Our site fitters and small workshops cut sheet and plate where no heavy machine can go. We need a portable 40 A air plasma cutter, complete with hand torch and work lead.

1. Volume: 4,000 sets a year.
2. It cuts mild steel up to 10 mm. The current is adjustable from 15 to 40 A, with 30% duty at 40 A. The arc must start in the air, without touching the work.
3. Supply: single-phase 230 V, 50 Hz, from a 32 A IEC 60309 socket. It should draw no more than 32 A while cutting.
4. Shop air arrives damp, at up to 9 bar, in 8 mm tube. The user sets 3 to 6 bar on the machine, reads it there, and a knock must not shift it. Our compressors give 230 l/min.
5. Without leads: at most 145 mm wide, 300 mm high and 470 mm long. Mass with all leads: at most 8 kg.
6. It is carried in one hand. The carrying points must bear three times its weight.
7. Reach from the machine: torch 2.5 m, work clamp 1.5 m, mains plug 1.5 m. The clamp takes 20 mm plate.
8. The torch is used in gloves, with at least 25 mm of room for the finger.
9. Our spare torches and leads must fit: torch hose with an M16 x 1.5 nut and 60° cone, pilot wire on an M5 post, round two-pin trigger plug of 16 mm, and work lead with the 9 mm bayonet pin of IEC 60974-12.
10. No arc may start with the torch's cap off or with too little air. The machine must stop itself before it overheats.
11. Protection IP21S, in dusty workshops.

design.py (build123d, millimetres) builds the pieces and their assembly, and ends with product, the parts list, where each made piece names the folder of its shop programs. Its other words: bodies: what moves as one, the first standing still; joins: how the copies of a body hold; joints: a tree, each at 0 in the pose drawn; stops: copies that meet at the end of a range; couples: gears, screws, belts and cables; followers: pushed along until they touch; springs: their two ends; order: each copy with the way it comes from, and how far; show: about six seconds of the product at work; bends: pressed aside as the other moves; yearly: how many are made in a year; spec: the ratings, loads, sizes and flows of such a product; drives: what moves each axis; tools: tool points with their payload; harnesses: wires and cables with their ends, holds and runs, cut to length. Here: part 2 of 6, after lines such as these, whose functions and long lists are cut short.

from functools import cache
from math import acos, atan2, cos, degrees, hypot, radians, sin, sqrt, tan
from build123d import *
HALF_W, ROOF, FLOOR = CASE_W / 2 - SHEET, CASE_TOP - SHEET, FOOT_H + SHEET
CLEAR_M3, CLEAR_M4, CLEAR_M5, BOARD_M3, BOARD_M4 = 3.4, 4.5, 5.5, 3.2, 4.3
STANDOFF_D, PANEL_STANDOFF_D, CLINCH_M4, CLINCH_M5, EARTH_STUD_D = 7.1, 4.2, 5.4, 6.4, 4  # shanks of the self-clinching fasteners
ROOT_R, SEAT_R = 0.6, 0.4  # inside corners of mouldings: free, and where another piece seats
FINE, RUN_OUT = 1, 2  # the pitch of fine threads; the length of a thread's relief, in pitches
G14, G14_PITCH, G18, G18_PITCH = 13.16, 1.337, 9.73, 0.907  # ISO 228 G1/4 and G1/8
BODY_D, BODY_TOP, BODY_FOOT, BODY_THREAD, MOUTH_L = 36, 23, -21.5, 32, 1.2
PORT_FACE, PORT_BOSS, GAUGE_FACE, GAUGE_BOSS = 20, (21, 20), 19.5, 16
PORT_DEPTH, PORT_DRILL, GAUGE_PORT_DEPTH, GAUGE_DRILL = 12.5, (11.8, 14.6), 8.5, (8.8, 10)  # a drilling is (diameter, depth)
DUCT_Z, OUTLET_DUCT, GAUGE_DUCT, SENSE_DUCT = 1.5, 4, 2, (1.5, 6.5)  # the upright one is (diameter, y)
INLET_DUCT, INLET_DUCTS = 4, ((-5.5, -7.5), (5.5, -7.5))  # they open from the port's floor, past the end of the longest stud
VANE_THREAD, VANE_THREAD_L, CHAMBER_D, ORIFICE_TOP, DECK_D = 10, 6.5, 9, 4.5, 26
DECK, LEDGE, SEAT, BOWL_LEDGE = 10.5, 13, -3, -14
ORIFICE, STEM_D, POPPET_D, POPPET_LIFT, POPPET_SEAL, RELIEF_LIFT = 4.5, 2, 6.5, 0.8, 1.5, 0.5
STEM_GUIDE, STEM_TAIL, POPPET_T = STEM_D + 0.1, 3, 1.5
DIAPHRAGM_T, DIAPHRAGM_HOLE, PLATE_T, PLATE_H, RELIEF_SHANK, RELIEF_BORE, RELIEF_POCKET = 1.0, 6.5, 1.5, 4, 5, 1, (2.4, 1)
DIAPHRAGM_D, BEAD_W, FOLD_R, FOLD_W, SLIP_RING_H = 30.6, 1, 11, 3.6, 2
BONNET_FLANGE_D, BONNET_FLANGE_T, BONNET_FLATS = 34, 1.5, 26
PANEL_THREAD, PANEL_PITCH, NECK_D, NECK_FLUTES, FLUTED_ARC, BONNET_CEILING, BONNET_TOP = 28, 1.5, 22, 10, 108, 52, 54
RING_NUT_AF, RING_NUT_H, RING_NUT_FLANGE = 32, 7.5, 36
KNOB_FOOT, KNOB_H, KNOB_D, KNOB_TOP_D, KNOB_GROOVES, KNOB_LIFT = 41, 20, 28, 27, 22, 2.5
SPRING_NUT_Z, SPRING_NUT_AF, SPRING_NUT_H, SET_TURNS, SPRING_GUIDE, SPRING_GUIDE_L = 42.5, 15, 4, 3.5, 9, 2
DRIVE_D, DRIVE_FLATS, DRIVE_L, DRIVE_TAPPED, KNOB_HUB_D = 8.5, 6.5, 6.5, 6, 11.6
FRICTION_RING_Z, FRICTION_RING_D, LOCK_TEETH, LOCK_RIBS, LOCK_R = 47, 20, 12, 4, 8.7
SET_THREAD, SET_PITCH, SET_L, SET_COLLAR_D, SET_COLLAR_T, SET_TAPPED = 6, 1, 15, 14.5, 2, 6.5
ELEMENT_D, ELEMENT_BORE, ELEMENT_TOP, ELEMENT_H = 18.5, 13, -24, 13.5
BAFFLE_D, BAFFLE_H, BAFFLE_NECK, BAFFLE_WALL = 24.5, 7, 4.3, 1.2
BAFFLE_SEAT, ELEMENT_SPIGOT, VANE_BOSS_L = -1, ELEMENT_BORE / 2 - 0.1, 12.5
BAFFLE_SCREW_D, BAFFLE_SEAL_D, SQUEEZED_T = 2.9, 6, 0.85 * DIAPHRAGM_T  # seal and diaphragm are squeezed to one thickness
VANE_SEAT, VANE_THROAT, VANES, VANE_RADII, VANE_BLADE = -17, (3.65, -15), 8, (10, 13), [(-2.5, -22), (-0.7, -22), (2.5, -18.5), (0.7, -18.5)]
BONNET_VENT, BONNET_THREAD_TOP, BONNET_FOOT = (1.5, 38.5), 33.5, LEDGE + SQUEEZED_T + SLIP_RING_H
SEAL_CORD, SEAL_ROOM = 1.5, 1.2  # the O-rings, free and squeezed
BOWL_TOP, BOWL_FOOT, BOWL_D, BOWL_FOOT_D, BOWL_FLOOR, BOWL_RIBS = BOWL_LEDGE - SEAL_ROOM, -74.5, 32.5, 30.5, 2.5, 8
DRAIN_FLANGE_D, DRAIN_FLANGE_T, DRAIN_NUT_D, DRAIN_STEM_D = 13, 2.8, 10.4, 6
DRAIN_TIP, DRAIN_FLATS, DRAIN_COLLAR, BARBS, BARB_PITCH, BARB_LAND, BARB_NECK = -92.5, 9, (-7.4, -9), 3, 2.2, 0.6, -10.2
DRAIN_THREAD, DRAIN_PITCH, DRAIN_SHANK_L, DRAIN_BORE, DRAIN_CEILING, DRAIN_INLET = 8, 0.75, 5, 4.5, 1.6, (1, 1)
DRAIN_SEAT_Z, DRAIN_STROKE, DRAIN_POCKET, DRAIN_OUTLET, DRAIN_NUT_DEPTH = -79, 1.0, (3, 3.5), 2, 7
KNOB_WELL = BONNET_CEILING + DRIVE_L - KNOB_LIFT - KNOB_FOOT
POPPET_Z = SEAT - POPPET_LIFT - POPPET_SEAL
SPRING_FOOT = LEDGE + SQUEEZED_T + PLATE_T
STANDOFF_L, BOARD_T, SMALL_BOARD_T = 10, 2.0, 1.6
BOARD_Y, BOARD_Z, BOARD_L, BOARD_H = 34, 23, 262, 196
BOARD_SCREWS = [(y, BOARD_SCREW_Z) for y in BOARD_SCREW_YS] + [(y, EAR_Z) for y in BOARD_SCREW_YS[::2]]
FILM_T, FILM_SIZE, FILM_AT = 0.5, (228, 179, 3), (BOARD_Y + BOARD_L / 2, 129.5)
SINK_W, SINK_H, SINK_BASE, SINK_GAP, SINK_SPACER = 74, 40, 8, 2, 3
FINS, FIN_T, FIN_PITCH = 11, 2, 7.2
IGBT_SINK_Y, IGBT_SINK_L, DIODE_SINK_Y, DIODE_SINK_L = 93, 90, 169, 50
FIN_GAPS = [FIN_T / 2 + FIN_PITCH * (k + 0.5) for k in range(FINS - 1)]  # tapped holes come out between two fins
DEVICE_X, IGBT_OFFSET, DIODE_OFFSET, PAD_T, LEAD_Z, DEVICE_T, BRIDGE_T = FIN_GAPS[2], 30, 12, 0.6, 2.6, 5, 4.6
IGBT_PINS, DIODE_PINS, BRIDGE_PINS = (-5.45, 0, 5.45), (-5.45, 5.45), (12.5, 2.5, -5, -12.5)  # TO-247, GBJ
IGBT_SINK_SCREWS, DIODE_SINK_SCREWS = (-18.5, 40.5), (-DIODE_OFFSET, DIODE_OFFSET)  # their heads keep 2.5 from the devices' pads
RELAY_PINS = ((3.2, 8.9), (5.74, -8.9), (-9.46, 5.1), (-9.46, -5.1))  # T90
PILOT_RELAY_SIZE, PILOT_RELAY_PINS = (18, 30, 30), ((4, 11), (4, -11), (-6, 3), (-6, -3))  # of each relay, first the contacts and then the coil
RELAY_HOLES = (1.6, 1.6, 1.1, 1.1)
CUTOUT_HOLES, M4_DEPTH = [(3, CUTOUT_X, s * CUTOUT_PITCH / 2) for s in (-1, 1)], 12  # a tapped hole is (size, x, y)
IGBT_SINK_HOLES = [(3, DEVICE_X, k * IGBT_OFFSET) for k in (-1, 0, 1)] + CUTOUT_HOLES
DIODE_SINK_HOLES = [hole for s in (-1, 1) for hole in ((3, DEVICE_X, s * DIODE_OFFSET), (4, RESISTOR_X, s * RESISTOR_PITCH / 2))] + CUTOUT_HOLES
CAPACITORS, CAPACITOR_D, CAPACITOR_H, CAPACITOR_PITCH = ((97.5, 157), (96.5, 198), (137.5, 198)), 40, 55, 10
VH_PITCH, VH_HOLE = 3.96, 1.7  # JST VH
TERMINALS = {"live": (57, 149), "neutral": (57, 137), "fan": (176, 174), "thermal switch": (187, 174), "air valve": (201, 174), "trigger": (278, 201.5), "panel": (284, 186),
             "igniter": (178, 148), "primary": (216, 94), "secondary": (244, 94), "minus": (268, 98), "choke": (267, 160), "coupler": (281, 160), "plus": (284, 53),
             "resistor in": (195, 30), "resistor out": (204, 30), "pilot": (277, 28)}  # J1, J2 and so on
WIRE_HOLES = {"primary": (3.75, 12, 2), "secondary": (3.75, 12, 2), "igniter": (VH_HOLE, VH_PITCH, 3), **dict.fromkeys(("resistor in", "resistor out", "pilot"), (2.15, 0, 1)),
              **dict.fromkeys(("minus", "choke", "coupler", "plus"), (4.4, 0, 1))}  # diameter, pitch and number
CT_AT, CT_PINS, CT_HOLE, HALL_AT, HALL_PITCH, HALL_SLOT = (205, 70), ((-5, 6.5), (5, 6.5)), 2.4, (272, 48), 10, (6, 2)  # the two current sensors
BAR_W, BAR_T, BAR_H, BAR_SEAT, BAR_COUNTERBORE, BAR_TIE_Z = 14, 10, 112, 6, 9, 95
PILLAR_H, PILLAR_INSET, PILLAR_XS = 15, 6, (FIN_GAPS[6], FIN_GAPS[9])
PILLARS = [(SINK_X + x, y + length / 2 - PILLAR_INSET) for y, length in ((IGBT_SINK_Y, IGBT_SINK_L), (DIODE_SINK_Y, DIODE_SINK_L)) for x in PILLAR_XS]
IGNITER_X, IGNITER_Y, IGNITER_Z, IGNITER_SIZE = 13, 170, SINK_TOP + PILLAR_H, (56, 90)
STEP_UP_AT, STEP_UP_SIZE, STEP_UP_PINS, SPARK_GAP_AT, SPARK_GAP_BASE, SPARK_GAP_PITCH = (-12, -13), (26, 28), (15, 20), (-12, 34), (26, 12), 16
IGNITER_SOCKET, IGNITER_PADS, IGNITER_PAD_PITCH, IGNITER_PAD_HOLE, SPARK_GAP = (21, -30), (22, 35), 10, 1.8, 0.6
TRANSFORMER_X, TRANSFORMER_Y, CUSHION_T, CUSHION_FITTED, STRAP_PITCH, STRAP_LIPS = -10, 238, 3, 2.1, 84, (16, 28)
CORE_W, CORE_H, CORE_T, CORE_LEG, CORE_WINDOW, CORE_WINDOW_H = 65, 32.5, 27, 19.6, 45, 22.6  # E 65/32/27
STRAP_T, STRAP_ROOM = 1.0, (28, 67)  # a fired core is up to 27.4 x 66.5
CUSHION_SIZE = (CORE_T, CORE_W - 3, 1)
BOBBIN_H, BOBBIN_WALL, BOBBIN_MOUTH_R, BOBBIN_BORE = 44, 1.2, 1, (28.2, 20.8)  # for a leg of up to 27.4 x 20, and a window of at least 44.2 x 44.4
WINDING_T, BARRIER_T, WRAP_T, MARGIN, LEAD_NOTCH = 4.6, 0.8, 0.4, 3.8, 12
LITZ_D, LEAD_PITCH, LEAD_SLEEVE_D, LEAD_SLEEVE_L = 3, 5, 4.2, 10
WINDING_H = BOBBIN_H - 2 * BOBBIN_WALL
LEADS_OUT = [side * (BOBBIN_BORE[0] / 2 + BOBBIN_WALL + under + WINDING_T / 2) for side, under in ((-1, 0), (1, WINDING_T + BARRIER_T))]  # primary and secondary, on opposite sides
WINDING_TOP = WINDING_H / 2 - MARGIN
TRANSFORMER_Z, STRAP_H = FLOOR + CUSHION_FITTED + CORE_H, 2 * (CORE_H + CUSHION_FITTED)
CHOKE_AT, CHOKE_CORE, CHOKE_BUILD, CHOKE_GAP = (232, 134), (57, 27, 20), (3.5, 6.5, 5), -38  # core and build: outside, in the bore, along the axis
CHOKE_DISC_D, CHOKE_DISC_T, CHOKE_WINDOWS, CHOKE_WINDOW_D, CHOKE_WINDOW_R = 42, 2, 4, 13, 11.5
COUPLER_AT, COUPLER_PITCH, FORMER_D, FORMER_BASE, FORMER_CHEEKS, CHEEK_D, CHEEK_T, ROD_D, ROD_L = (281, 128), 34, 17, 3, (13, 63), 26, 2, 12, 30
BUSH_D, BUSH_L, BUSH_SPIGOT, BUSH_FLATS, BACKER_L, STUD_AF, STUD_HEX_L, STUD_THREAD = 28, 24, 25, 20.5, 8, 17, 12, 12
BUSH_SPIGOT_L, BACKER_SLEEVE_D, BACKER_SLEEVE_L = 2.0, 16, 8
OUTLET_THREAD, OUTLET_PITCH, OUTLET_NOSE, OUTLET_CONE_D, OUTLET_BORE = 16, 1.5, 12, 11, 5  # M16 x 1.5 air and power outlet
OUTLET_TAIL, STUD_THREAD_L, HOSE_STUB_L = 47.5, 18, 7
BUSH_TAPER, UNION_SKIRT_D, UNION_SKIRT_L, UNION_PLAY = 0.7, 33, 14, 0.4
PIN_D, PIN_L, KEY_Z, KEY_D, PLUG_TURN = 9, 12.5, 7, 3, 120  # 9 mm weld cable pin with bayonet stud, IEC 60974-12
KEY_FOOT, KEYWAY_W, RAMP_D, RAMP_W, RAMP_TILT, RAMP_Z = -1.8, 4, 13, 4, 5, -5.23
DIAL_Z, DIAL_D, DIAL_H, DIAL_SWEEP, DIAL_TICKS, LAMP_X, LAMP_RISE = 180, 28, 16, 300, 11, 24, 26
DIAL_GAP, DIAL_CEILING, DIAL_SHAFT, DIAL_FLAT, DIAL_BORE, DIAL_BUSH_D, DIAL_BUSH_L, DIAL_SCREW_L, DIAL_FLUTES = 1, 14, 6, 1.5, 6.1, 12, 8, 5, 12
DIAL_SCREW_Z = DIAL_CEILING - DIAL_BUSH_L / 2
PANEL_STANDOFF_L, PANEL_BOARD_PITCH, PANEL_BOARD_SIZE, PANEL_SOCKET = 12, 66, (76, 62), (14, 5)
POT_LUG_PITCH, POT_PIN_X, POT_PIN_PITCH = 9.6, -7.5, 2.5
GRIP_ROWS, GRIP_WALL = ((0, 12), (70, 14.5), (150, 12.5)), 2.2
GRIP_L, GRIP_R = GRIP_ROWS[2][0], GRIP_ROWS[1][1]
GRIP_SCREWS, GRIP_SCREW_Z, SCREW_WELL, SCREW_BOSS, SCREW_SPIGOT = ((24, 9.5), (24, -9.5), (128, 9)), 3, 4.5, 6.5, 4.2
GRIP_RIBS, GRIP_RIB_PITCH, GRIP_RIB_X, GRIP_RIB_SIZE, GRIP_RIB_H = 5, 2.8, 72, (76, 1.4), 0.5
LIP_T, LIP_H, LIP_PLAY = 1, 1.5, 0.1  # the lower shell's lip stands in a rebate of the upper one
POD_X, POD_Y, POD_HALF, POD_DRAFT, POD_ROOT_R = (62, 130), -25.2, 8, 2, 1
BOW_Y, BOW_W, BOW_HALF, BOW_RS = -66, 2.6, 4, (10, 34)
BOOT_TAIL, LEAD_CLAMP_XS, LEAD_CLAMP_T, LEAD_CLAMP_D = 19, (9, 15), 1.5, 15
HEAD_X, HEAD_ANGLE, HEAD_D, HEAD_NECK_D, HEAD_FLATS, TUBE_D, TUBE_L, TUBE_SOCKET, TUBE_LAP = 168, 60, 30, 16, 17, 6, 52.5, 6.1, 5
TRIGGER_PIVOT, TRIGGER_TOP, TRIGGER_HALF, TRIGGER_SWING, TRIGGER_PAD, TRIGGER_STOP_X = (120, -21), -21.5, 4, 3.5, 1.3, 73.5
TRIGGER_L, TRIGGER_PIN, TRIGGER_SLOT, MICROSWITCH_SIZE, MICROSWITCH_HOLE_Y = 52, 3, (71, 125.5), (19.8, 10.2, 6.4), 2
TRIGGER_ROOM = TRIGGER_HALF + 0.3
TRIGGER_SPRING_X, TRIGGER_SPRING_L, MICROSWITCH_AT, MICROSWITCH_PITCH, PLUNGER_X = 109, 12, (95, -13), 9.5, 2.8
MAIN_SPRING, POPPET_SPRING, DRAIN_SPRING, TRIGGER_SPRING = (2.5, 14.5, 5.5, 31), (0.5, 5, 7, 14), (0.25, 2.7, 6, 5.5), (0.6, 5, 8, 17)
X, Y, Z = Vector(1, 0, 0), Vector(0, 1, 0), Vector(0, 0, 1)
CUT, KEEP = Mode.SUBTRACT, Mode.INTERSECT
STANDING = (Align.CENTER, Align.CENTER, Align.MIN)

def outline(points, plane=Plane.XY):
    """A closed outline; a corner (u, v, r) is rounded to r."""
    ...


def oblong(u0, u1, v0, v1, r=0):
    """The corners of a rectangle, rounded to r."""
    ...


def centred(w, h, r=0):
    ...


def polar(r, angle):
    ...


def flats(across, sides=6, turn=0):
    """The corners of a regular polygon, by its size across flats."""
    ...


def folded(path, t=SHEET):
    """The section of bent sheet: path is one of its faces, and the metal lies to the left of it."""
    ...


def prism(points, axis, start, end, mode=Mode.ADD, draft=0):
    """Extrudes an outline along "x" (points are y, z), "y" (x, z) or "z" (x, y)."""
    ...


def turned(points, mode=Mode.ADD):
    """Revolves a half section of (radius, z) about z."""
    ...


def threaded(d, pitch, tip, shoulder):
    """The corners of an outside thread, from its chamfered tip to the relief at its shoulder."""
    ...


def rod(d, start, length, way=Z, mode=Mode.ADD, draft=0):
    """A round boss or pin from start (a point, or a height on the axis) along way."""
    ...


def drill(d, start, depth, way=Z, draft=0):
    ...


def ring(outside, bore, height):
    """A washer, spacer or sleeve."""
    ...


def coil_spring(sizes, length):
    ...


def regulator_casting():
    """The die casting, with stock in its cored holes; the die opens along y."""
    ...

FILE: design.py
def make_regulator_body():
    """Air enters at -y, drops into the bowl, rises through the seat in the middle and leaves at +y; the gauge reads the outlet."""
    casting = regulator_casting()
    with BuildPart() as part:
        add(casting)
        drill(BODY_THREAD, BODY_FOOT, BOWL_LEDGE - BODY_FOOT)  # M32 x 1 for the bowl
        drill(BODY_THREAD, LEDGE, BODY_TOP - LEDGE)  # M32 x 1 for the bonnet
        drill(BODY_THREAD + 2 * SEAT_R, BODY_FOOT, MOUTH_L)
        drill(BONNET_FLANGE_D + 0.4, BODY_TOP, BONNET_FLANGE_T, -Z)  # the bonnet's stop
        drill(DECK_D, DECK, LEDGE - DECK)
        drill(VANE_THREAD, BOWL_LEDGE, VANE_THREAD_L)  # M10 x 1 for the swirl vane
        drill(CHAMBER_D, BOWL_LEDGE, SEAT - BOWL_LEDGE)
        drill(ORIFICE, SEAT, ORIFICE_TOP - SEAT)
        drill(STEM_GUIDE, SEAT, DECK - SEAT)
        for side in (-1, 1):
            for d, depth in ((G14, PORT_DEPTH), PORT_DRILL):  # G1/4 port
                drill(d, (0, side * PORT_FACE, 0), depth, -side * Y)
        for d, depth in ((G18, GAUGE_PORT_DEPTH), GAUGE_DRILL):  # G1/8 port
            drill(d, (GAUGE_FACE, 0, 0), depth, -X)
        for x, y in INLET_DUCTS:
            drill(INLET_DUCT, (x, y, BOWL_LEDGE), -BOWL_LEDGE)  # inlet to bowl
        drill(OUTLET_DUCT, DUCT_Z, PORT_FACE, Y)  # seat to outlet
        drill(GAUGE_DUCT, DUCT_Z, GAUGE_FACE, X)  # seat to gauge
        drill(SENSE_DUCT[0], (0, SENSE_DUCT[1], 0), DECK)  # outlet to diaphragm
    return part.part


def make_bonnet():
    """Spring housing: screwed down to its flange, it squeezes the diaphragm's rim by 15%. It passes through the bracket and has the teeth that lock the knob."""
    foot, neck, waist, eye = BONNET_FOOT, NECK_D / 2, BONNET_THREAD_TOP, KNOB_HUB_D / 2 + 0.3
    r, stop = BODY_THREAD / 2, BODY_TOP - BONNET_FLANGE_T
    flange = [(r, stop - FINE), (r - 0.7, stop - 0.7), (r - 0.7, stop, SEAT_R), (BONNET_FLANGE_D / 2, stop), (BONNET_FLANGE_D / 2, BODY_TOP)]
    shoulder, groove = waist + PANEL_THREAD / 2 - neck, oblong(neck, FRICTION_RING_D / 2, FRICTION_RING_Z - 1, FRICTION_RING_Z + 1)
    with BuildPart() as part:
        turned([(DECK_D / 2 + 0.1, foot), (r - 0.7, foot), (r, foot + 0.7), *flange, (PANEL_THREAD / 2, BODY_TOP, SEAT_R),
                (PANEL_THREAD / 2, waist), (neck, shoulder, 1), groove[0], (*groove[1], SEAT_R), (*groove[2], SEAT_R), groove[3], (neck - 0.2, BONNET_TOP), (eye, BONNET_TOP),
                (eye, shoulder), (7.7, shoulder), (11.3, waist - 0.6, 2), (11.5, 20), (DECK_D / 2, 18.5, 1)])
        prism([(*p, 1) for p in flats(SPRING_NUT_AF + 0.9)], "z", waist, BONNET_CEILING, CUT, draft=0.6)
        fillet(part.faces().filter_by_position(Axis.Z, BONNET_CEILING - 0.1, BONNET_CEILING + 0.1)[0].outer_wire().edges(), SEAT_R)
        with Locations((0, 0, shoulder + 0.5)), PolarLocations(0, 2), PolarLocations(neck + 1, NECK_FLUTES, 90 - FLUTED_ARC / 2, FLUTED_ARC, endpoint=True):  # none where the jaws meet
            Cylinder(1.2, KNOB_FOOT + KNOB_LIFT - shoulder, align=STANDING, mode=CUT)
        with BuildSketch(Plane.XY.offset(BONNET_TOP)):
            with PolarLocations(LOCK_R, LOCK_TEETH, 180 / LOCK_TEETH):
                Rectangle(3, 2.2)
        extrude(amount=2, taper=3)
        drill(*BONNET_VENT, NECK_D, Y)
        for side in (-1, 1):  # flats for the spanner, under the ring nut
            prism(oblong(side * BONNET_FLATS / 2, side * r, -r, r), "z", BODY_TOP + SEAT_R, shoulder, CUT)
    return part.part


def make_ring_nut():
    with BuildPart() as part:
        prism([(*p, 3) for p in flats(RING_NUT_AF, 8, 22.5)], "z", 0, RING_NUT_H, draft=1)
        chamfer(part.edges().group_by(Axis.Z)[-1], 0.5)
        rod(RING_NUT_FLANGE, 0, 1.5)
        drill(PANEL_THREAD, 0, RING_NUT_H)  # M28 x 1.5
    return part.part


def make_pressure_knob():
    """Lifted, it turns the adjusting screw by its square; pressed down, its four ribs sit between the bonnet's teeth."""
    r, top, inside, ceiling = KNOB_D / 2, KNOB_TOP_D / 2, NECK_D / 2 + 0.32, KNOB_H - 2
    hub, well = BONNET_CEILING + 0.5 - KNOB_FOOT, KNOB_WELL
    with BuildPart() as groove:
        loft([outline([(radius - 0.6, -w, SEAT_R), (radius + 1, -w - 0.4), (radius + 1, w + 0.4), (radius - 0.6, w, SEAT_R)], Plane.XY.offset(z))
              for radius, w, z in ((r, 0.35, 0), (top, 0.55, KNOB_H))])
    with BuildPart() as part:
        turned([(inside + 0.5, 0), (r, 0), (top, KNOB_H, 1), (DRIVE_D / 2 + 0.3, KNOB_H), (DRIVE_D / 2 + 0.2, well), (0, well), (0, hub), (KNOB_HUB_D / 2, hub),
                (KNOB_HUB_D / 2 + 0.1, ceiling, ROOT_R), (inside - 0.17, ceiling, ROOT_R), (inside, 1.2)])
        with PolarLocations(0, KNOB_GROOVES):
            add(groove.part, mode=CUT)
        with BuildSketch(Plane.XY.offset(hub)):
            Circle(DRIVE_D / 2 + 0.1)
            Rectangle(DRIVE_FLATS + 0.2, DRIVE_FLATS + 0.2, mode=KEEP)
        extrude(amount=well - hub, mode=CUT)
        with BuildSketch(Plane.XY.offset(ceiling)):
            with PolarLocations(9.8, LOCK_RIBS):
                Rectangle(4.4, 1.2)
        extrude(amount=BONNET_TOP - KNOB_FOOT - ceiling, taper=0.5)
    return part.part


def make_adjusting_screw():
    """M6 left hand, so that a clockwise turn drives the nut down from the collar to a washer on the tip; z = 0 bears under the bonnet's top."""
    r, collar = DRIVE_D / 2, SET_COLLAR_D / 2
    with BuildPart() as part:
        turned([(0, 0), (r, 0), (r, DRIVE_L - 0.3), (r - 0.3, DRIVE_L), (0, DRIVE_L)])
        prism(centred(DRIVE_FLATS, DRIVE_FLATS), "z", 0, DRIVE_L, KEEP)
        turned([(0, -SET_L), *threaded(SET_THREAD, SET_PITCH, -SET_L, -SET_COLLAR_T), (collar, -SET_COLLAR_T), (collar, 0), (0, 0)])
        drill(4, DRIVE_L, DRIVE_TAPPED, -Z)  # M4
        drill(3, -SET_L, SET_TAPPED)  # M3
    return part.part


def make_spring_nut():
    r, foot = SPRING_GUIDE / 2, -SPRING_GUIDE_L
    with BuildPart() as part:
        prism(flats(SPRING_NUT_AF), "z", 0, SPRING_NUT_H)
        turned([(0, foot), (r - 0.5, foot), (r, foot + 0.5), (r, 0), (0, 0)])
        drill(SET_THREAD, foot, SPRING_NUT_H - foot)
    return part.part


def make_main_spring():
    """42 N/mm: 1.1 bar a turn, from 1 to 8.7 bar without flow."""
    return coil_spring(MAIN_SPRING, SPRING_NUT_Z - SPRING_FOOT)


def make_diaphragm():
    """Moulded on a ply of nylon fabric, with a fold that gives the stroke and a bead that hooks behind the slip ring."""
    t, r, hole, over = DIAPHRAGM_T, DIAPHRAGM_D / 2, DIAPHRAGM_HOLE / 2, FOLD_W / 2
    under = over - 0.4 * t
    with BuildPart() as part:
        turned([(hole, 0), (FOLD_R - under, 0, t), (FOLD_R, under, t / 2), (FOLD_R + under, 0, t), (r, 0), (r, 2 * t, SEAT_R), (r - BEAD_W, 2 * t, SEAT_R), (r - BEAD_W, t),
                (FOLD_R + over, t), (FOLD_R, t + over, 1.5 * t), (FOLD_R - over, t), (hole, t)])
    return part.part


def make_slip_ring():
    """The bonnet turns on it, and not on the rubber; z = 0 bears on the diaphragm, inside its bead."""
    r, bore, lip = DIAPHRAGM_D / 2, DECK_D / 2, DIAPHRAGM_D / 2 - BEAD_W - 0.1
    with BuildPart() as part:
        turned([(bore, 0), (lip, 0), (lip, SQUEEZED_T), (r, SQUEEZED_T), (r, SLIP_RING_H), (bore, SLIP_RING_H)])
    return part.part


def make_diaphragm_plate():
    r, guide = RELIEF_SHANK / 2, SPRING_GUIDE / 2
    with BuildPart() as part:
        turned([(r, 0), (9, 0, 0.5), (9, PLATE_T), (guide, PLATE_T), (guide, PLATE_H - 0.5), (guide - 0.5, PLATE_H), (r, PLATE_H)])
    return part.part


def make_relief_seat():
    """Its bore is shut by the stem's tip until excess pressure lifts the diaphragm off it; z = 0 lies under the diaphragm."""
    foot, top, shank = DECK - LEDGE, SQUEEZED_T + PLATE_H, RELIEF_SHANK / 2 + 0.02
    step = [(DIAPHRAGM_HOLE / 2, 0), (DIAPHRAGM_HOLE / 2, SQUEEZED_T), (shank, SQUEEZED_T)]  # pressed down to it, the plate squeezes the diaphragm by 15%
    with BuildPart() as part:
        turned([(0, foot), (3, foot), (3, -1), (7, -1), (7, 0), *step, (shank, top - 0.5), (shank - 0.2, top), (0, top)])
        drill(RELIEF_BORE, foot, top - foot)
        drill(RELIEF_POCKET[0], foot, RELIEF_POCKET[1])
    return part.part


def make_valve_stem():
    """z = 0 is the face that carries the poppet's seal."""
    r, tip, tail = STEM_D / 2, DECK + RELIEF_POCKET[1] - POPPET_Z, -POPPET_T - STEM_TAIL
    with BuildPart() as part:
        turned([(0, tail), (1.4, tail), (1.8, tail + 0.4), (1.8, -POPPET_T), (POPPET_D / 2, -POPPET_T), (POPPET_D / 2, 0), (r, 0), (r, tip - 0.2), (r - 0.2, tip), (0, tip)])
    return part.part


def make_poppet_seal():
    return ring(POPPET_D, STEM_D, POPPET_SEAL)


def make_poppet_spring():
    return coil_spring(POPPET_SPRING, POPPET_Z - POPPET_T - VANE_SEAT)


def make_swirl_vane():
    """The blades on its rim spin the incoming air; its hub carries the element and leads the filtered air up to the poppet."""
    foot, (rim, tip), brim = ELEMENT_TOP - 1.5, VANE_RADII, VANE_BLADE[2][1]
    with BuildPart() as blade:
        prism(VANE_BLADE, "x", rim - 1, tip)
    with BuildPart() as bridge:  # it carries the spring's seat
        prism(centred(11, 1.6), "z", VANE_THROAT[1], foot, draft=1)
        drill(6.4, VANE_SEAT, VANE_THROAT[1] - VANE_SEAT)
    with BuildPart() as part:
        turned([(3.75, BOWL_LEDGE + 5), (VANE_THREAD / 2, BOWL_LEDGE + 5), (VANE_THREAD / 2, BOWL_LEDGE), (6.7, BOWL_LEDGE), (6.9, ELEMENT_TOP + 2, ROOT_R),
                (rim - 1.5, ELEMENT_TOP + 2, ROOT_R), (rim - 1.4, brim), (rim - 0.1, brim), (rim, ELEMENT_TOP), (ELEMENT_SPIGOT, ELEMENT_TOP), (ELEMENT_SPIGOT - 0.1, foot),
                (5.2, foot), (5, VANE_SEAT + 0.5, 1), VANE_THROAT])
        with PolarLocations(0, VANES):
            add(blade.part)
        rod(6, VANE_SEAT, VANE_BOSS_L, -Z, draft=1)
        add(bridge.part)
        drill(2.4, VANE_SEAT - VANE_BOSS_L, VANE_BOSS_L - 1, draft=0.5)
    return part.part


def make_baffle():
    """It clamps the element from below (z = 0) and keeps the swirl off the water."""
    t, plate, skirt = BAFFLE_WALL, ELEMENT_D / 2 + 0.25, BAFFLE_D / 2
    with BuildPart() as part:
        turned([(1.6, t), (ELEMENT_SPIGOT, t), (ELEMENT_SPIGOT, 0), (plate, 0), (plate, -t), (BAFFLE_NECK, -t, ROOT_R), (BAFFLE_NECK, -BAFFLE_H / 2, ROOT_R),
                (skirt, t - BAFFLE_H), (skirt, -BAFFLE_H), (skirt - 1, -BAFFLE_H), (3.2, -4.8), (3.2, BAFFLE_SEAT, SEAT_R), (1.6, BAFFLE_SEAT)])
    return part.part


def make_baffle_seal():
    """Under the head of the baffle's screw, it keeps wet air from passing the element by."""
    return ring(BAFFLE_SEAL_D, BAFFLE_SCREW_D, DIAPHRAGM_T)


def make_bowl():
    r, low, floor = BOWL_D / 2, BOWL_FOOT_D / 2, BOWL_FOOT + BOWL_FLOOR
    collar, rib_foot, skirt = BODY_FOOT - 2.5, BODY_FOOT - 11, BOWL_FOOT - 5.5
    with BuildPart() as rib:
        prism([(r - 1, collar), (r + 1, collar), (r + 0.8, rib_foot + 2), (r - 1, rib_foot)], "y", -1.2, 1.2)
        prism([(-1.2, collar), (1.2, collar), (1, rib_foot), (-1, rib_foot)], "x", 0, BOWL_D, KEEP)
    with BuildPart() as part:
        turned([(13.9, BOWL_TOP), (BODY_THREAD / 2, BOWL_TOP), (BODY_THREAD / 2, BODY_FOOT, SEAT_R), (r + 1.1, BODY_FOOT), (r + 1.1, collar), (r, collar, ROOT_R),
                (low, BOWL_FOOT, 7), (7.2, BOWL_FOOT, 1), (7.1, skirt), (5.7, skirt), (5.6, BOWL_FOOT, SEAT_R), (4.1, BOWL_FOOT),
                (4.1, floor - SEAL_ROOM), (5.8, floor - SEAL_ROOM, SEAT_R), (5.8, floor), (low - 2.3, floor, 4.7)])
        with PolarLocations(0, BOWL_RIBS):
            add(rib.part)
    return part.part


def make_drain_head():
    """Pressed into the top of the nozzle (z = 0), it keeps pin and spring in."""
    r, foot = DRAIN_BORE / 2 + 0.015, DRAIN_CEILING - DRAIN_FLANGE_T
    with BuildPart() as part:
        turned([(0, foot), (r - 0.15, foot), (r, foot + 0.2), (r, 0), (3.5, 0), (3.5, 0.8), (0, 0.8)])
    return part.part


def make_drain_nozzle():
    """One body from the sealed flange in the bowl, past the seat, to the barb for a 4 mm bore tube. Water enters by the cross hole; z = 0 lies under the bowl."""
    seat, tip, top, stem = DRAIN_SEAT_Z - BOWL_FOOT, DRAIN_TIP - BOWL_FOOT, BOWL_FLOOR + DRAIN_FLANGE_T, DRAIN_STEM_D / 2
    r, flange, (inlet, inlet_z) = DRAIN_THREAD / 2, DRAIN_FLANGE_D / 2, DRAIN_INLET
    barbs = [(crest, tip + BARB_PITCH * k + z) for k in range(BARBS, 0, -1) for crest, z in ((2.1, 0), (2.6, 0), (2.1, BARB_LAND - BARB_PITCH))]
    with BuildPart() as part:
        turned([(0, top), (flange - 0.6, top), (flange, top - 0.6), (flange, BOWL_FLOOR), (r, BOWL_FLOOR), (r, 0.5 - DRAIN_SHANK_L), (r - 0.5, -DRAIN_SHANK_L),
                (stem, -DRAIN_SHANK_L), (stem, BARB_NECK), (2.1, BARB_NECK), *barbs, (2.1, tip), (0, tip)])
        drill(DRAIN_BORE, seat, top - seat)
        drill(DRAIN_POCKET[0], seat, DRAIN_POCKET[1], -Z)
        drill(DRAIN_OUTLET, tip, -tip)
        drill(inlet, (-flange, 0, BOWL_FLOOR + inlet_z), DRAIN_FLANGE_D, X)
    return part.part


def make_drain_nut():
    """It draws the nozzle's flange down on its O-ring; z = 0 bears under the bowl."""
    with BuildPart() as part:
        rod(DRAIN_NUT_D, 0, -DRAIN_COLLAR[1], -Z)
        for side in (-1, 1):  # flats for the spanner
            prism(oblong(side * DRAIN_FLATS / 2, side * DRAIN_FLATS, -DRAIN_FLATS, DRAIN_FLATS), "z", *DRAIN_COLLAR, CUT)
        drill(DRAIN_THREAD, 0, DRAIN_NUT_DEPTH, -Z)  # M8 x 0.75
        drill(DRAIN_STEM_D + 0.2, 0, -DRAIN_COLLAR[1], -Z)
    return part.part


def make_drain_pin():
    """Pressure pushes its shoulder (z = 0) onto the nozzle; with the air off its spring lifts it and the bowl drains."""
    top = BOWL_FOOT + BOWL_FLOOR + DRAIN_CEILING - DRAIN_SEAT_Z - DRAIN_STROKE
    with BuildPart() as part:
        turned([(0, -2.5), (0.9, -2.5), (0.9, 0), (2, 0), (2, top - 2), (1, top - 1.5), (1, top), (0, top)])
    return part.part


def make_drain_spring():
    """It opens the drain under about 1 bar."""
    return coil_spring(DRAIN_SPRING, DRAIN_POCKET[1] + DRAIN_STROKE)


# ======== Power stage
def heat_sink(length, holes, screws):
    """A length of the finned profile. z = 0 is the face for the devices, x = 0 the edge toward the board."""
    half, gap = length / 2, FIN_PITCH - FIN_T
    with BuildPart() as part:
        with BuildSketch(Plane.XZ):
            Rectangle(SINK_W, SINK_H, align=(Align.MIN, Align.MAX))
            with Locations(*[(x, -SINK_H) for x in FIN_GAPS]):
                SlotOverall(2 * (SINK_H - SINK_BASE), gap, rotation=90, mode=CUT)
        extrude(amount=half, both=True)
        for d, x, y in [*holes, *[(3, x, half - PILLAR_INSET) for x in PILLAR_XS]]:
            drill(d, (x, y, 0), SINK_BASE + 1, -Z)  # M3 or M4
        for y in screws:
            drill(4, (0, y, -SINK_BASE / 2), M4_DEPTH, X)  # M4
        drill(4, (SINK_W, 0, -SINK_BASE / 2), M4_DEPTH, -X)  # M4
    return part.part


def make_igbt_sink():
    return heat_sink(IGBT_SINK_L, IGBT_SINK_HOLES, IGBT_SINK_SCREWS)


def make_diode_sink():
    return heat_sink(DIODE_SINK_L, DIODE_SINK_HOLES, DIODE_SINK_SCREWS)


def make_sink_bar():
    """An insulating post that carries the outer edges of two heat sinks on the floor; a cable tie passes through its cross hole."""
    with BuildPart() as part:
        Box(BAR_T, BAR_W, BAR_H, align=STANDING)
        for z in SINK_SCREW_ZS:
            drill(CLEAR_M4, (-BAR_T / 2, 0, z - FLOOR), BAR_T, X)
            drill(BAR_COUNTERBORE, (BAR_SEAT - BAR_T / 2, 0, z - FLOOR), BAR_T, X)
        drill(CLEAR_M4, (0, -BAR_W / 2, BAR_TIE_Z - FLOOR), BAR_W, Y)
        drill(4, 0, M4_DEPTH)  # M4
    return part.part


def make_main_board():
    """Rectifier, DC link, full bridge, output rectifier, auxiliary supply and controller. Its x runs along the case, its y up."""
    leads = [spot(place, (0, y, LEAD_Z))[1:] for places, pins in ((IGBTS, IGBT_PINS), (DIODES, DIODE_PINS), (BRIDGES, BRIDGE_PINS)) for place in places for y in pins]
    holes = ((BOARD_M4, [*BOARD_SCREWS, *SINK_SCREWS, CHOKE_AT]), (BOARD_M3, COUPLER_SCREWS), (1.5, leads),
             (2, [(y + s * CAPACITOR_PITCH / 2, z) for y, z in CAPACITORS for s in (-1, 1)]), (CT_HOLE, [spot(on_board(*CT_AT), p)[1:] for p in CT_PINS]),
             *[(d, [spot(BYPASS_RELAY, a)[1:], spot(PILOT_RELAY, b)[1:]]) for d, a, b in zip(RELAY_HOLES, RELAY_PINS, PILOT_RELAY_PINS)])
    with BuildPart() as part:
        with BuildSketch():
            RectangleRounded(BOARD_L, BOARD_H, 3, align=Align.MIN)
            with Locations((-BOARD_Y, -BOARD_Z)):
                for d, places in holes:
                    with Locations(*map(tuple, places)):
                        Circle(d / 2, mode=CUT)
                for name, (d, pitch, count) in WIRE_HOLES.items():
                    with Locations(TERMINALS[name]), GridLocations(pitch, 0, count, 1):
                        Circle(d / 2, mode=CUT)
                with Locations(HALL_AT), GridLocations(0, HALL_PITCH, 1, 2):
                    SlotOverall(*HALL_SLOT, rotation=90, mode=CUT)
        extrude(amount=BOARD_T)
    return part.part


def make_insulating_sheet():
    """It sticks inside the cover, across from the board's solder side, which so lies open when the cover is off."""
    with BuildPart() as part:
        prism(centred(*FILM_SIZE), "z", 0, FILM_T)
    return part.part

def make_igniter_board():
    with BuildPart() as part:
        with BuildSketch():
            RectangleRounded(*IGNITER_SIZE, 2)
            with Locations(*[(x - IGNITER_X, y - IGNITER_Y) for x, y in PILLARS]):
                Circle(BOARD_M3 / 2, mode=CUT)
            for d, place, grid in ((1.1, STEP_UP_AT, (*STEP_UP_PINS, 2, 2)), (IGNITER_PAD_HOLE, SPARK_GAP_AT, (SPARK_GAP_PITCH, 0, 2, 1)),
                                   (IGNITER_PAD_HOLE, IGNITER_PADS, (0, IGNITER_PAD_PITCH, 1, 2)), (VH_HOLE, IGNITER_SOCKET, (0, VH_PITCH, 1, 3))):
                with Locations(place), GridLocations(*grid):
                    Circle(d / 2, mode=CUT)
        extrude(amount=SMALL_BOARD_T)
    return part.part


def make_panel_board():
    """It carries the current potentiometer, at its origin, and the three lamps."""
    with BuildPart() as part:
        with BuildSketch():
            RectangleRounded(*PANEL_BOARD_SIZE, 2)
            with GridLocations(PANEL_BOARD_PITCH, 0, 2, 1):
                Circle(BOARD_M3 / 2, mode=CUT)
            with Locations((POT_PIN_X, 0)), GridLocations(0, POT_PIN_PITCH, 1, 3):
                Circle(0.5, mode=CUT)
            with GridLocations(0, POT_LUG_PITCH, 1, 2):
                SlotOverall(1.8, 1.1, mode=CUT)
            with Locations(*[(x, LAMP_RISE) for x, _ in LAMPS]), GridLocations(2.54, 0, 2, 1):
                Circle(0.45, mode=CUT)
        extrude(amount=SMALL_BOARD_T)
    return part.part


def make_transformer_core():
    """One E; z = 0 is its ground face."""
    with BuildPart() as part:
        Box(CORE_T, CORE_W, CORE_H, align=STANDING)
        for side in (-1, 1):
            prism(oblong(side * CORE_LEG / 2, side * CORE_WINDOW / 2, -1, CORE_WINDOW_H, 0.5), "x", -CORE_T, CORE_T, CUT)
    return part.part


def round_bobbin(build):
    """The outline that lies build outside the bobbin's bore."""
    return centred(BOBBIN_BORE[0] + 2 * build, BOBBIN_BORE[1] + 2 * build, 0.5 + build)


def make_bobbin():
    cheek = BOBBIN_WALL + 2 * WINDING_T + BARRIER_T + 0.5
    with BuildPart() as part:
        prism(round_bobbin(cheek), "z", -BOBBIN_H / 2, BOBBIN_H / 2)
        for side in (-1, 1):
            prism(centred(CORE_W, WINDING_H), "x", 0, side * CORE_T, CUT, draft=-0.5)
        prism(round_bobbin(BOBBIN_WALL), "z", -BOBBIN_H / 2, BOBBIN_H / 2)
        fillet([edge for edge in part.edges(Select.NEW) if 1 < abs(edge.center().Z) < BOBBIN_H / 2 - ROOT_R], ROOT_R)  # the cheeks' roots
        for side in (-1, 1):
            prism(round_bobbin(0), "z", side * BOBBIN_H / 2, 0, CUT, draft=0.5)
            prism(oblong(side * CORE_T, side * (BOBBIN_BORE[0] / 2 + BOBBIN_WALL), -LEAD_NOTCH / 2, LEAD_NOTCH / 2), "z", WINDING_TOP, BOBBIN_H / 2, CUT)  # way out for a winding's ends
        ends = part.faces().sort_by(Axis.Z)
        fillet([edge for face in (ends[0], ends[-1]) for edge in face.inner_wires()[0].edges()], BOBBIN_MOUTH_R)
    return part.part


def bobbin_layer(under, build, half=WINDING_H / 2, ends=None):
    """A layer that reaches half each way from the middle; a winding's two ends rise from it at x = ends."""
    with BuildPart() as part:
        prism(round_bobbin(BOBBIN_WALL + under + build), "z", -half, half)
        prism(round_bobbin(BOBBIN_WALL + under), "z", -half, half, CUT)
        if ends:
            for side in (-1, 1):
                rod(LITZ_D, (ends, side * LEAD_PITCH / 2, half), LEAD_SLEEVE_L)
    return part.part


def make_primary_winding():
    """17 turns of 117 x 0.2 litz, rolled to 3.3 x 2.15, in layers of 9 and 8: 0.21 T at 325 V and 40 kHz."""
    return bobbin_layer(0, WINDING_T, WINDING_TOP, LEADS_OUT[0])


def make_winding_barrier():
    """Aramid paper between the windings and in their margins, which the ends cross in sleeves: 8.4 of creepage from mains to arc."""
    room, windings = bobbin_layer(0, 2 * WINDING_T + BARRIER_T), [make_primary_winding(), make_secondary_winding()]
    with BuildPart() as part:
        add(room)
        fillet([edge for face in part.faces().filter_by(Plane.XY) for edge in face.inner_wires()[0].edges()], ROOT_R)
        add(windings, mode=CUT)
        with Locations(*[(x, 0, WINDING_TOP) for x in LEADS_OUT]):
            Box(WINDING_T, LEAD_PITCH + WINDING_T, MARGIN, align=STANDING, mode=CUT)
    return part.part


def make_secondary_winding():
    """Wound like the primary: 315 V without load, after the drops of both rectifiers and the bridge."""
    return bobbin_layer(WINDING_T + BARRIER_T, WINDING_T, WINDING_TOP, LEADS_OUT[1])


def make_winding_wrap():
    """It insulates the secondary from the core's outer legs."""
    return bobbin_layer(2 * WINDING_T + BARRIER_T, WRAP_T)


def make_transformer_cushion():
    with BuildPart() as part:
        prism(centred(*CUSHION_SIZE), "z", 0, CUSHION_T)
    return part.part


def make_transformer_strap():
    """It presses the two cores together between two cushions, which take up the 0.6 by which a pair strays, and holds them on the floor."""
    top, lip, leg = STRAP_H, STRAP_ROOM[0] / 2, STRAP_ROOM[1] / 2
    side = [(STRAP_PITCH / 2 + 7, 0), (leg, 0), (leg, top)]
    with BuildPart() as part:
        prism(folded([(-y, z) for y, z in side] + side[::-1], STRAP_T), "x", -CORE_T / 2 + 1.5, CORE_T / 2 - 1.5)
        for s in (-1, 1):
            prism(folded([(-lip, top - 7), (-lip, top), (lip, top), (lip, top - 7)], STRAP_T), "y", s * STRAP_LIPS[0], s * STRAP_LIPS[1])
            drill(CLINCH_M4, (0, s * STRAP_PITCH / 2, 0), STRAP_T)
    return part.part


def choke_section(outer=0, inner=0, face=0):
    """The section of the core, with so much wound on it."""
    outside, bore, height = CHOKE_CORE
    return oblong(bore / 2 - inner, outside / 2 + outer, -height / 2 - face, height / 2 + face, 1.5 + outer)


def make_choke_core():
    """Iron powder with 6.5% silicon, permeability 60: 175 uH without current, 110 uH and 7.6 A of ripple at 40 A; it swings 45 mT each way."""
    with BuildPart() as part:
        turned(choke_section())
    return part.part


def make_choke_winding():
    """32 turns of 3 mm enamelled wire: one layer outside, two in the bore."""
    with BuildPart() as part:
        turned(choke_section(*CHOKE_BUILD))
        turned(choke_section(), CUT)
        drill(3, (*polar(CHOKE_CORE[0] / 2 - 1, CHOKE_GAP), 0), 2 * CHOKE_BUILD[0], polar(1, CHOKE_GAP))  # the core shows between start and finish
    return part.part


def make_choke_disc():
    """Its windows leave the choke's face and bore open to the air."""
    with BuildPart() as part:
        with BuildSketch():
            Circle(CHOKE_DISC_D / 2)
            Circle(CLEAR_M4 / 2, mode=CUT)
            with PolarLocations(CHOKE_WINDOW_R, CHOKE_WINDOWS):
                Circle(CHOKE_WINDOW_D / 2, mode=CUT)
        extrude(amount=CHOKE_DISC_T)
    return part.part


def make_coupling_former():
    """The former of the coil that adds the ignition pulses to the electrode's lead."""
    top = FORMER_CHEEKS[1] + CHEEK_T
    with BuildPart() as part:
        with BuildSketch():
            SlotOverall(COUPLER_PITCH + 10, CHEEK_D, rotation=90)
            with GridLocations(0, COUPLER_PITCH, 1, 2):
                Circle(CLEAR_M3 / 2, mode=CUT)
        extrude(amount=FORMER_BASE)
        prism([(-CHEEK_D, 0), (CHEEK_D, 0), (CHEEK_D, FORMER_BASE - 0.4), (0, FORMER_BASE), (-CHEEK_D, FORMER_BASE - 0.4)],
              "y", -COUPLER_PITCH, COUPLER_PITCH, KEEP)  # draft for the slides
        rod(FORMER_D, 0, top)
        for z in FORMER_CHEEKS:
            turned([(0, z), (FORMER_D / 2, z), (CHEEK_D / 2, z + 0.2), (CHEEK_D / 2, z + CHEEK_T - 0.2), (FORMER_D / 2, z + CHEEK_T), (0, z + CHEEK_T)])
        roots = part.edges().filter_by(GeomType.CIRCLE).filter_by(lambda e: abs(e.radius - FORMER_D / 2) < 0.01)
        fillet(roots.filter_by_position(Axis.Z, FORMER_BASE + 1, top - 1), SEAT_R)
        turned([(0, FORMER_BASE), (ROD_D / 2 + 0.05, FORMER_BASE, SEAT_R), (ROD_D / 2 + 1.15, top), (0, top)], CUT)
    return part.part


def make_coupling_rod():
    with BuildPart() as part:
        rod(ROD_D, 0, ROD_L)
        chamfer(part.edges().filter_by(GeomType.CIRCLE), 0.4)
    return part.part


def former_layer(build, height):
    with BuildPart() as part:
        turned(oblong(FORMER_D / 2, FORMER_D / 2 + build, 0, height, ROOT_R))
    return part.part


def make_coupling_winding():
    """14 turns of 3 mm enamelled wire."""
    return former_layer(3.5, FORMER_CHEEKS[1] - FORMER_CHEEKS[0] - CHEEK_T)


def make_igniter_winding():
    """3 turns of 1.5 mm wire with a high-voltage cover."""
    return former_layer(3, FORMER_CHEEKS[0] - FORMER_BASE)


# ======== Front fittings; z points out of the panel
def make_socket_bush():
    """It insulates an outlet from the panel; a square outside and a hexagon inside keep the outlet from turning."""
    with BuildPart() as part:
        rod(BUSH_SPIGOT, 0, BUSH_SPIGOT_L, -Z)
        prism(centred(BUSH_FLATS, BUSH_FLATS), "z", -BUSH_SPIGOT_L, 0, KEEP)
        turned([(0, 0), (BUSH_D / 2, 0), (BUSH_D / 2 - BUSH_TAPER, BUSH_L, 1.5), (0, BUSH_L)])
        prism(flats(STUD_AF + 0.6), "z", BUSH_L, BUSH_L - STUD_HEX_L, CUT, draft=1)
        drill(BACKER_SLEEVE_D + 0.4, -BUSH_SPIGOT_L, BACKER_SLEEVE_L + 1, draft=1)
        drill(STUD_THREAD + 0.2, BACKER_SLEEVE_L - BUSH_SPIGOT_L, BUSH_L, draft=-1)
    return part.part


def make_socket_backer():
    """Its sleeve reaches forward into the bush, so that a spark has 12 to go from the stud to the panel."""
    recess, sleeve, bore = BUSH_SPIGOT / 2 + 0.2, BACKER_SLEEVE_D / 2, STUD_THREAD / 2 + 0.15
    with BuildPart() as part:
        turned([(recess, 0), (BUSH_D / 2, 0), (BUSH_D / 2 - 0.2, BACKER_L, 0.5), (bore + 0.3, BACKER_L), (bore, -BACKER_SLEEVE_L), (sleeve - 0.2, -BACKER_SLEEVE_L),
                (sleeve, 1, SEAT_R), (recess - 0.05, 1, SEAT_R)])
    return part.part


def make_torch_outlet():
    """It carries air and the electrode's current: M16 x 1.5 with a 60 degree seat outside, M12 x 1 and G1/8 inside. z = 0 is the bush's face."""
    r, tail, stub = STUD_THREAD / 2, -OUTLET_TAIL, -OUTLET_TAIL - HOSE_STUB_L
    with BuildPart() as part:
        turned([(0, OUTLET_NOSE), *threaded(OUTLET_THREAD, OUTLET_PITCH, OUTLET_NOSE, 0), (r, 0), (r, tail + 0.7), (r - 0.7, tail),
                *threaded(G18, G18_PITCH, stub, tail)[::-1], (0, stub)])
        prism(flats(STUD_AF), "z", -STUD_HEX_L, 0)
        drill(OUTLET_BORE, stub, OUTLET_NOSE - stub)
        drill(OUTLET_CONE_D, OUTLET_NOSE, 6, -Z, draft=30)
    return part.part


def make_work_socket():
    """For a 9 mm weld cable pin: the stud passes down the keyway, and a clockwise turn draws it tight under the slanted lip."""
    keyway = Vector(*polar(1, PLUG_TURN))
    with BuildPart() as part:
        prism(flats(STUD_AF), "z", -STUD_HEX_L, 0)
        rod(STUD_THREAD, 0, OUTLET_TAIL, -Z)
        chamfer(part.edges().sort_by(Axis.Z)[0], 0.7)
        CounterSinkHole(PIN_D / 2, PIN_D / 2 + 0.5, PIN_L + 1, 90)
        drill(RAMP_D, RAMP_Z, RAMP_W, keyway * tan(radians(RAMP_TILT)) - Z)
        with BuildSketch():
            SlotCenterPoint(keyway * (RAMP_D - KEYWAY_W) / 4, keyway * (RAMP_D - KEYWAY_W + 1) / 2, KEYWAY_W)
        extrude(amount=-KEY_Z - KEY_D / 2 - 0.3, mode=CUT)
    return part.part


def make_dial_bush():
    """Knurled outside, for a 6 mm shaft with a flat; z = 0 is the set screw's axis."""
    with BuildPart() as part:
        Cylinder(DIAL_BUSH_D / 2, DIAL_BUSH_L)
        Hole(DIAL_BORE / 2)
        drill(3, 0, DIAL_BUSH_D, -Y)  # M3
    return part.part


def make_current_knob():
    """A fluted cap with a pointer groove; its hub is moulded round the bush."""
    r, hub, mouth = DIAL_D / 2, DIAL_BUSH_D / 2, DIAL_CEILING - DIAL_BUSH_L
    with BuildPart() as part:
        turned([(r - 4.5, 0), (r, 0), (r, 1.5), (r - 2.3, 3), (r - 3, DIAL_H, 1.5), (0, DIAL_H), (0, DIAL_CEILING), (hub, DIAL_CEILING), (hub, mouth),
                (hub + 1.2, mouth), (hub + 1.4, DIAL_CEILING, ROOT_R), (r - 4.8, DIAL_CEILING, ROOT_R)])
        for k in range(DIAL_FLUTES):
            drill(2.6, (*polar(r - 1.7, 360 * (k + 0.5) / DIAL_FLUTES), 3), DIAL_H, draft=-2.5)
        prism(oblong(-0.5, 0.5, 3, r), "z", DIAL_H - 0.5, DIAL_H, CUT)
        drill(CLEAR_M3, DIAL_SCREW_Z, r, -Y, draft=-1)
    return part.part


# ======== Hand torch
def pod_corners(inset):
    """The outline of the pod for the trigger, made smaller by inset."""
    return [(POD_X[0] - 8 + inset, 0), (POD_X[0] + inset, POD_Y + inset, 4 - inset), (POD_X[1] - inset, POD_Y + inset, 4 - inset), (POD_X[1] + 8 - inset, 0)]


def grip_corners(inset):
    """The half section of the handle, made smaller by inset."""
    tail, belly, nose = [(x + inset * (1 - k), r - inset) for k, (x, r) in enumerate(GRIP_ROWS)]
    edge = max(1.5 - inset, 0.3)
    return [(tail[0], 0), (*tail, edge), (*belly, 300), (*nose, edge), (nose[0], 0)]


def grip_lip(play):
    """The band along the inside of the seam, broken at the screws and the three openings; play makes it larger all round."""
    def plan(inset):
        with BuildSketch() as sketch:
            add(outline(grip_corners(inset)[::-1]))
            mirror(about=Plane.XZ)
            add(outline(pod_corners(inset)))
        return sketch.sketch

    land = GRIP_WALL - LIP_T - play
    outer, inner = plan(land), plan(GRIP_WALL + 4 * play) if play else -grip_body(GRIP_WALL).faces().sort_by(Axis.Z)[0]
    with BuildPart() as part:
        with BuildSketch() as band:
            add(outer)
            fillet([band.vertices().sort_by_distance((x, land - GRIP_R, 0))[0] for x in POD_X], POD_ROOT_R + land)
            add(inner, mode=CUT)
            with Locations(*GRIP_SCREWS):
                Rectangle(SCREW_BOSS + 2 - 2 * play, 2 * SCREW_BOSS, mode=CUT)
            with Locations((0, 0), (GRIP_L, 0)):
                Rectangle(12 - 2 * play, 2 * GRIP_R, mode=CUT)
            with Locations((sum(POD_X) / 2, POD_Y)):
                Rectangle(GRIP_L, 8 - 2 * play, mode=CUT)
        extrude(amount=LIP_H + play)
    return part.part


def grip_body(inset):
    """The half of the handle above z = 0, with the pod for the trigger, made smaller all round by inset."""
    with BuildPart() as part:
        prism(pod_corners(inset), "z", 0, POD_HALF - inset, draft=POD_DRAFT)
        fillet(part.edges().group_by(Axis.Z)[-1], 3 - inset)
        revolve(outline(grip_corners(inset)), Axis.X, 180)
        fillet([edge for edge in part.edges(Select.NEW) if edge.center().Z > 1], POD_ROOT_R + inset)
    return part.part


def bow_corners(inset):
    """The outline of the trigger's guard, made smaller by inset."""
    back, front, low = POD_X[0] + 3 + inset, POD_X[1] - 0.5 - inset, BOW_Y + inset
    return [(back, POD_Y + 4), (back, low, BOW_RS[0] - inset), (front, low, BOW_RS[1] - inset), (front, POD_Y + 4)]


@cache
def grip_shell():
    """What both halves of the handle share: ribs, bosses, the lead's clamp, the seats of switch and spring, and the trigger's guard, bearing, slot and stop."""
    outer, inner, proud = grip_body(0), grip_body(GRIP_WALL), grip_body(-GRIP_RIB_H)
    seat, (sx, sy) = TRIGGER_TOP + TRIGGER_SPRING_L, MICROSWITCH_AT
    stop = TRIGGER_TOP + (TRIGGER_PIVOT[0] - TRIGGER_STOP_X) * tan(radians(TRIGGER_SWING))
    with BuildPart() as room:
        add(inner)
        for x, y in GRIP_SCREWS:
            drill(SCREW_BOSS, (x, y, 0), GRIP_R, draft=-1)
        for x in LEAD_CLAMP_XS:
            prism(oblong(x - LEAD_CLAMP_T / 2, x + LEAD_CLAMP_T / 2, -GRIP_R, GRIP_R), "z", 0, GRIP_R, CUT, draft=-0.5)
            rod(LEAD_CLAMP_D, (x - LEAD_CLAMP_T, 0, 0), 2 * LEAD_CLAMP_T, X)
        drill(TRIGGER_PIN + 3, (*TRIGGER_PIVOT, TRIGGER_ROOM), GRIP_R)
        prism(oblong(TRIGGER_SPRING_X - 3.5, TRIGGER_SPRING_X + 3.5, seat, seat + 1.3), "z", 0, GRIP_R, CUT, draft=-0.5)
        prism(oblong(GRIP_L - 5.5, GRIP_L, -8, 8), "z", HEAD_FLATS / 2, GRIP_R, CUT)
        prism(oblong(TRIGGER_STOP_X, TRIGGER_STOP_X + 1.3, stop, stop + 6), "z", 0, GRIP_R, CUT, draft=-0.5)
        for side in (-1, 1):
            post = (sx + side * MICROSWITCH_PITCH / 2, sy + MICROSWITCH_HOLE_Y)
            drill(3.2, (*post, MICROSWITCH_SIZE[2] / 2), GRIP_R, draft=-1)
            drill(2.2, (*post, 0.5), 3)
    with BuildPart() as ribs:
        with BuildSketch():
            with Locations((GRIP_RIB_X, 0)), GridLocations(0, GRIP_RIB_PITCH, 1, GRIP_RIBS):
                SlotOverall(*GRIP_RIB_SIZE)
        extrude(amount=2 * GRIP_R)
        add(proud, mode=KEEP)
    with BuildPart() as part:
        prism(bow_corners(0), "z", 0, BOW_HALF, draft=2)
        prism(bow_corners(BOW_W), "z", 0, BOW_HALF, CUT, draft=-2)
        add([outer, ribs.part])
        add(room.part, mode=CUT)
        for x, way in ((0, X), (GRIP_L, -X)):
            drill(HEAD_NECK_D, (x, 0, 0), GRIP_WALL, way)
        drill(TRIGGER_PIN + 0.3, (*TRIGGER_PIVOT, 0), TRIGGER_HALF + 2.6)
        prism(oblong(*TRIGGER_SLOT, POD_Y - 1, POD_Y + GRIP_WALL + 0.5), "z", 0, TRIGGER_ROOM, CUT, draft=1)
    return part.part


def make_upper_torch_shell():
    shell, rebate = grip_shell(), grip_lip(LIP_PLAY)
    with BuildPart() as part:
        add(shell)
        add(rebate, mode=CUT)
        for x, y in GRIP_SCREWS:
            drill(2.4, (x, y, 0), GRIP_SCREW_Z)
            drill(SCREW_SPIGOT + 3 * LIP_PLAY, (x, y, 0), LIP_H)
            drill(SCREW_WELL, (x, y, GRIP_SCREW_Z), GRIP_R, draft=-1)
    return part.part


def make_lower_torch_shell():
    shell, lip = grip_shell(), grip_lip(0)
    with BuildPart() as part:
        add(shell)
        mirror(about=Plane.XY, mode=Mode.REPLACE)
        add(lip)
        for x, y in GRIP_SCREWS:
            rod(SCREW_SPIGOT, (x, y, 0), LIP_H)
            drill(1.7, (x, y, LIP_H), LIP_H + 5.8, -Z)
    return part.part
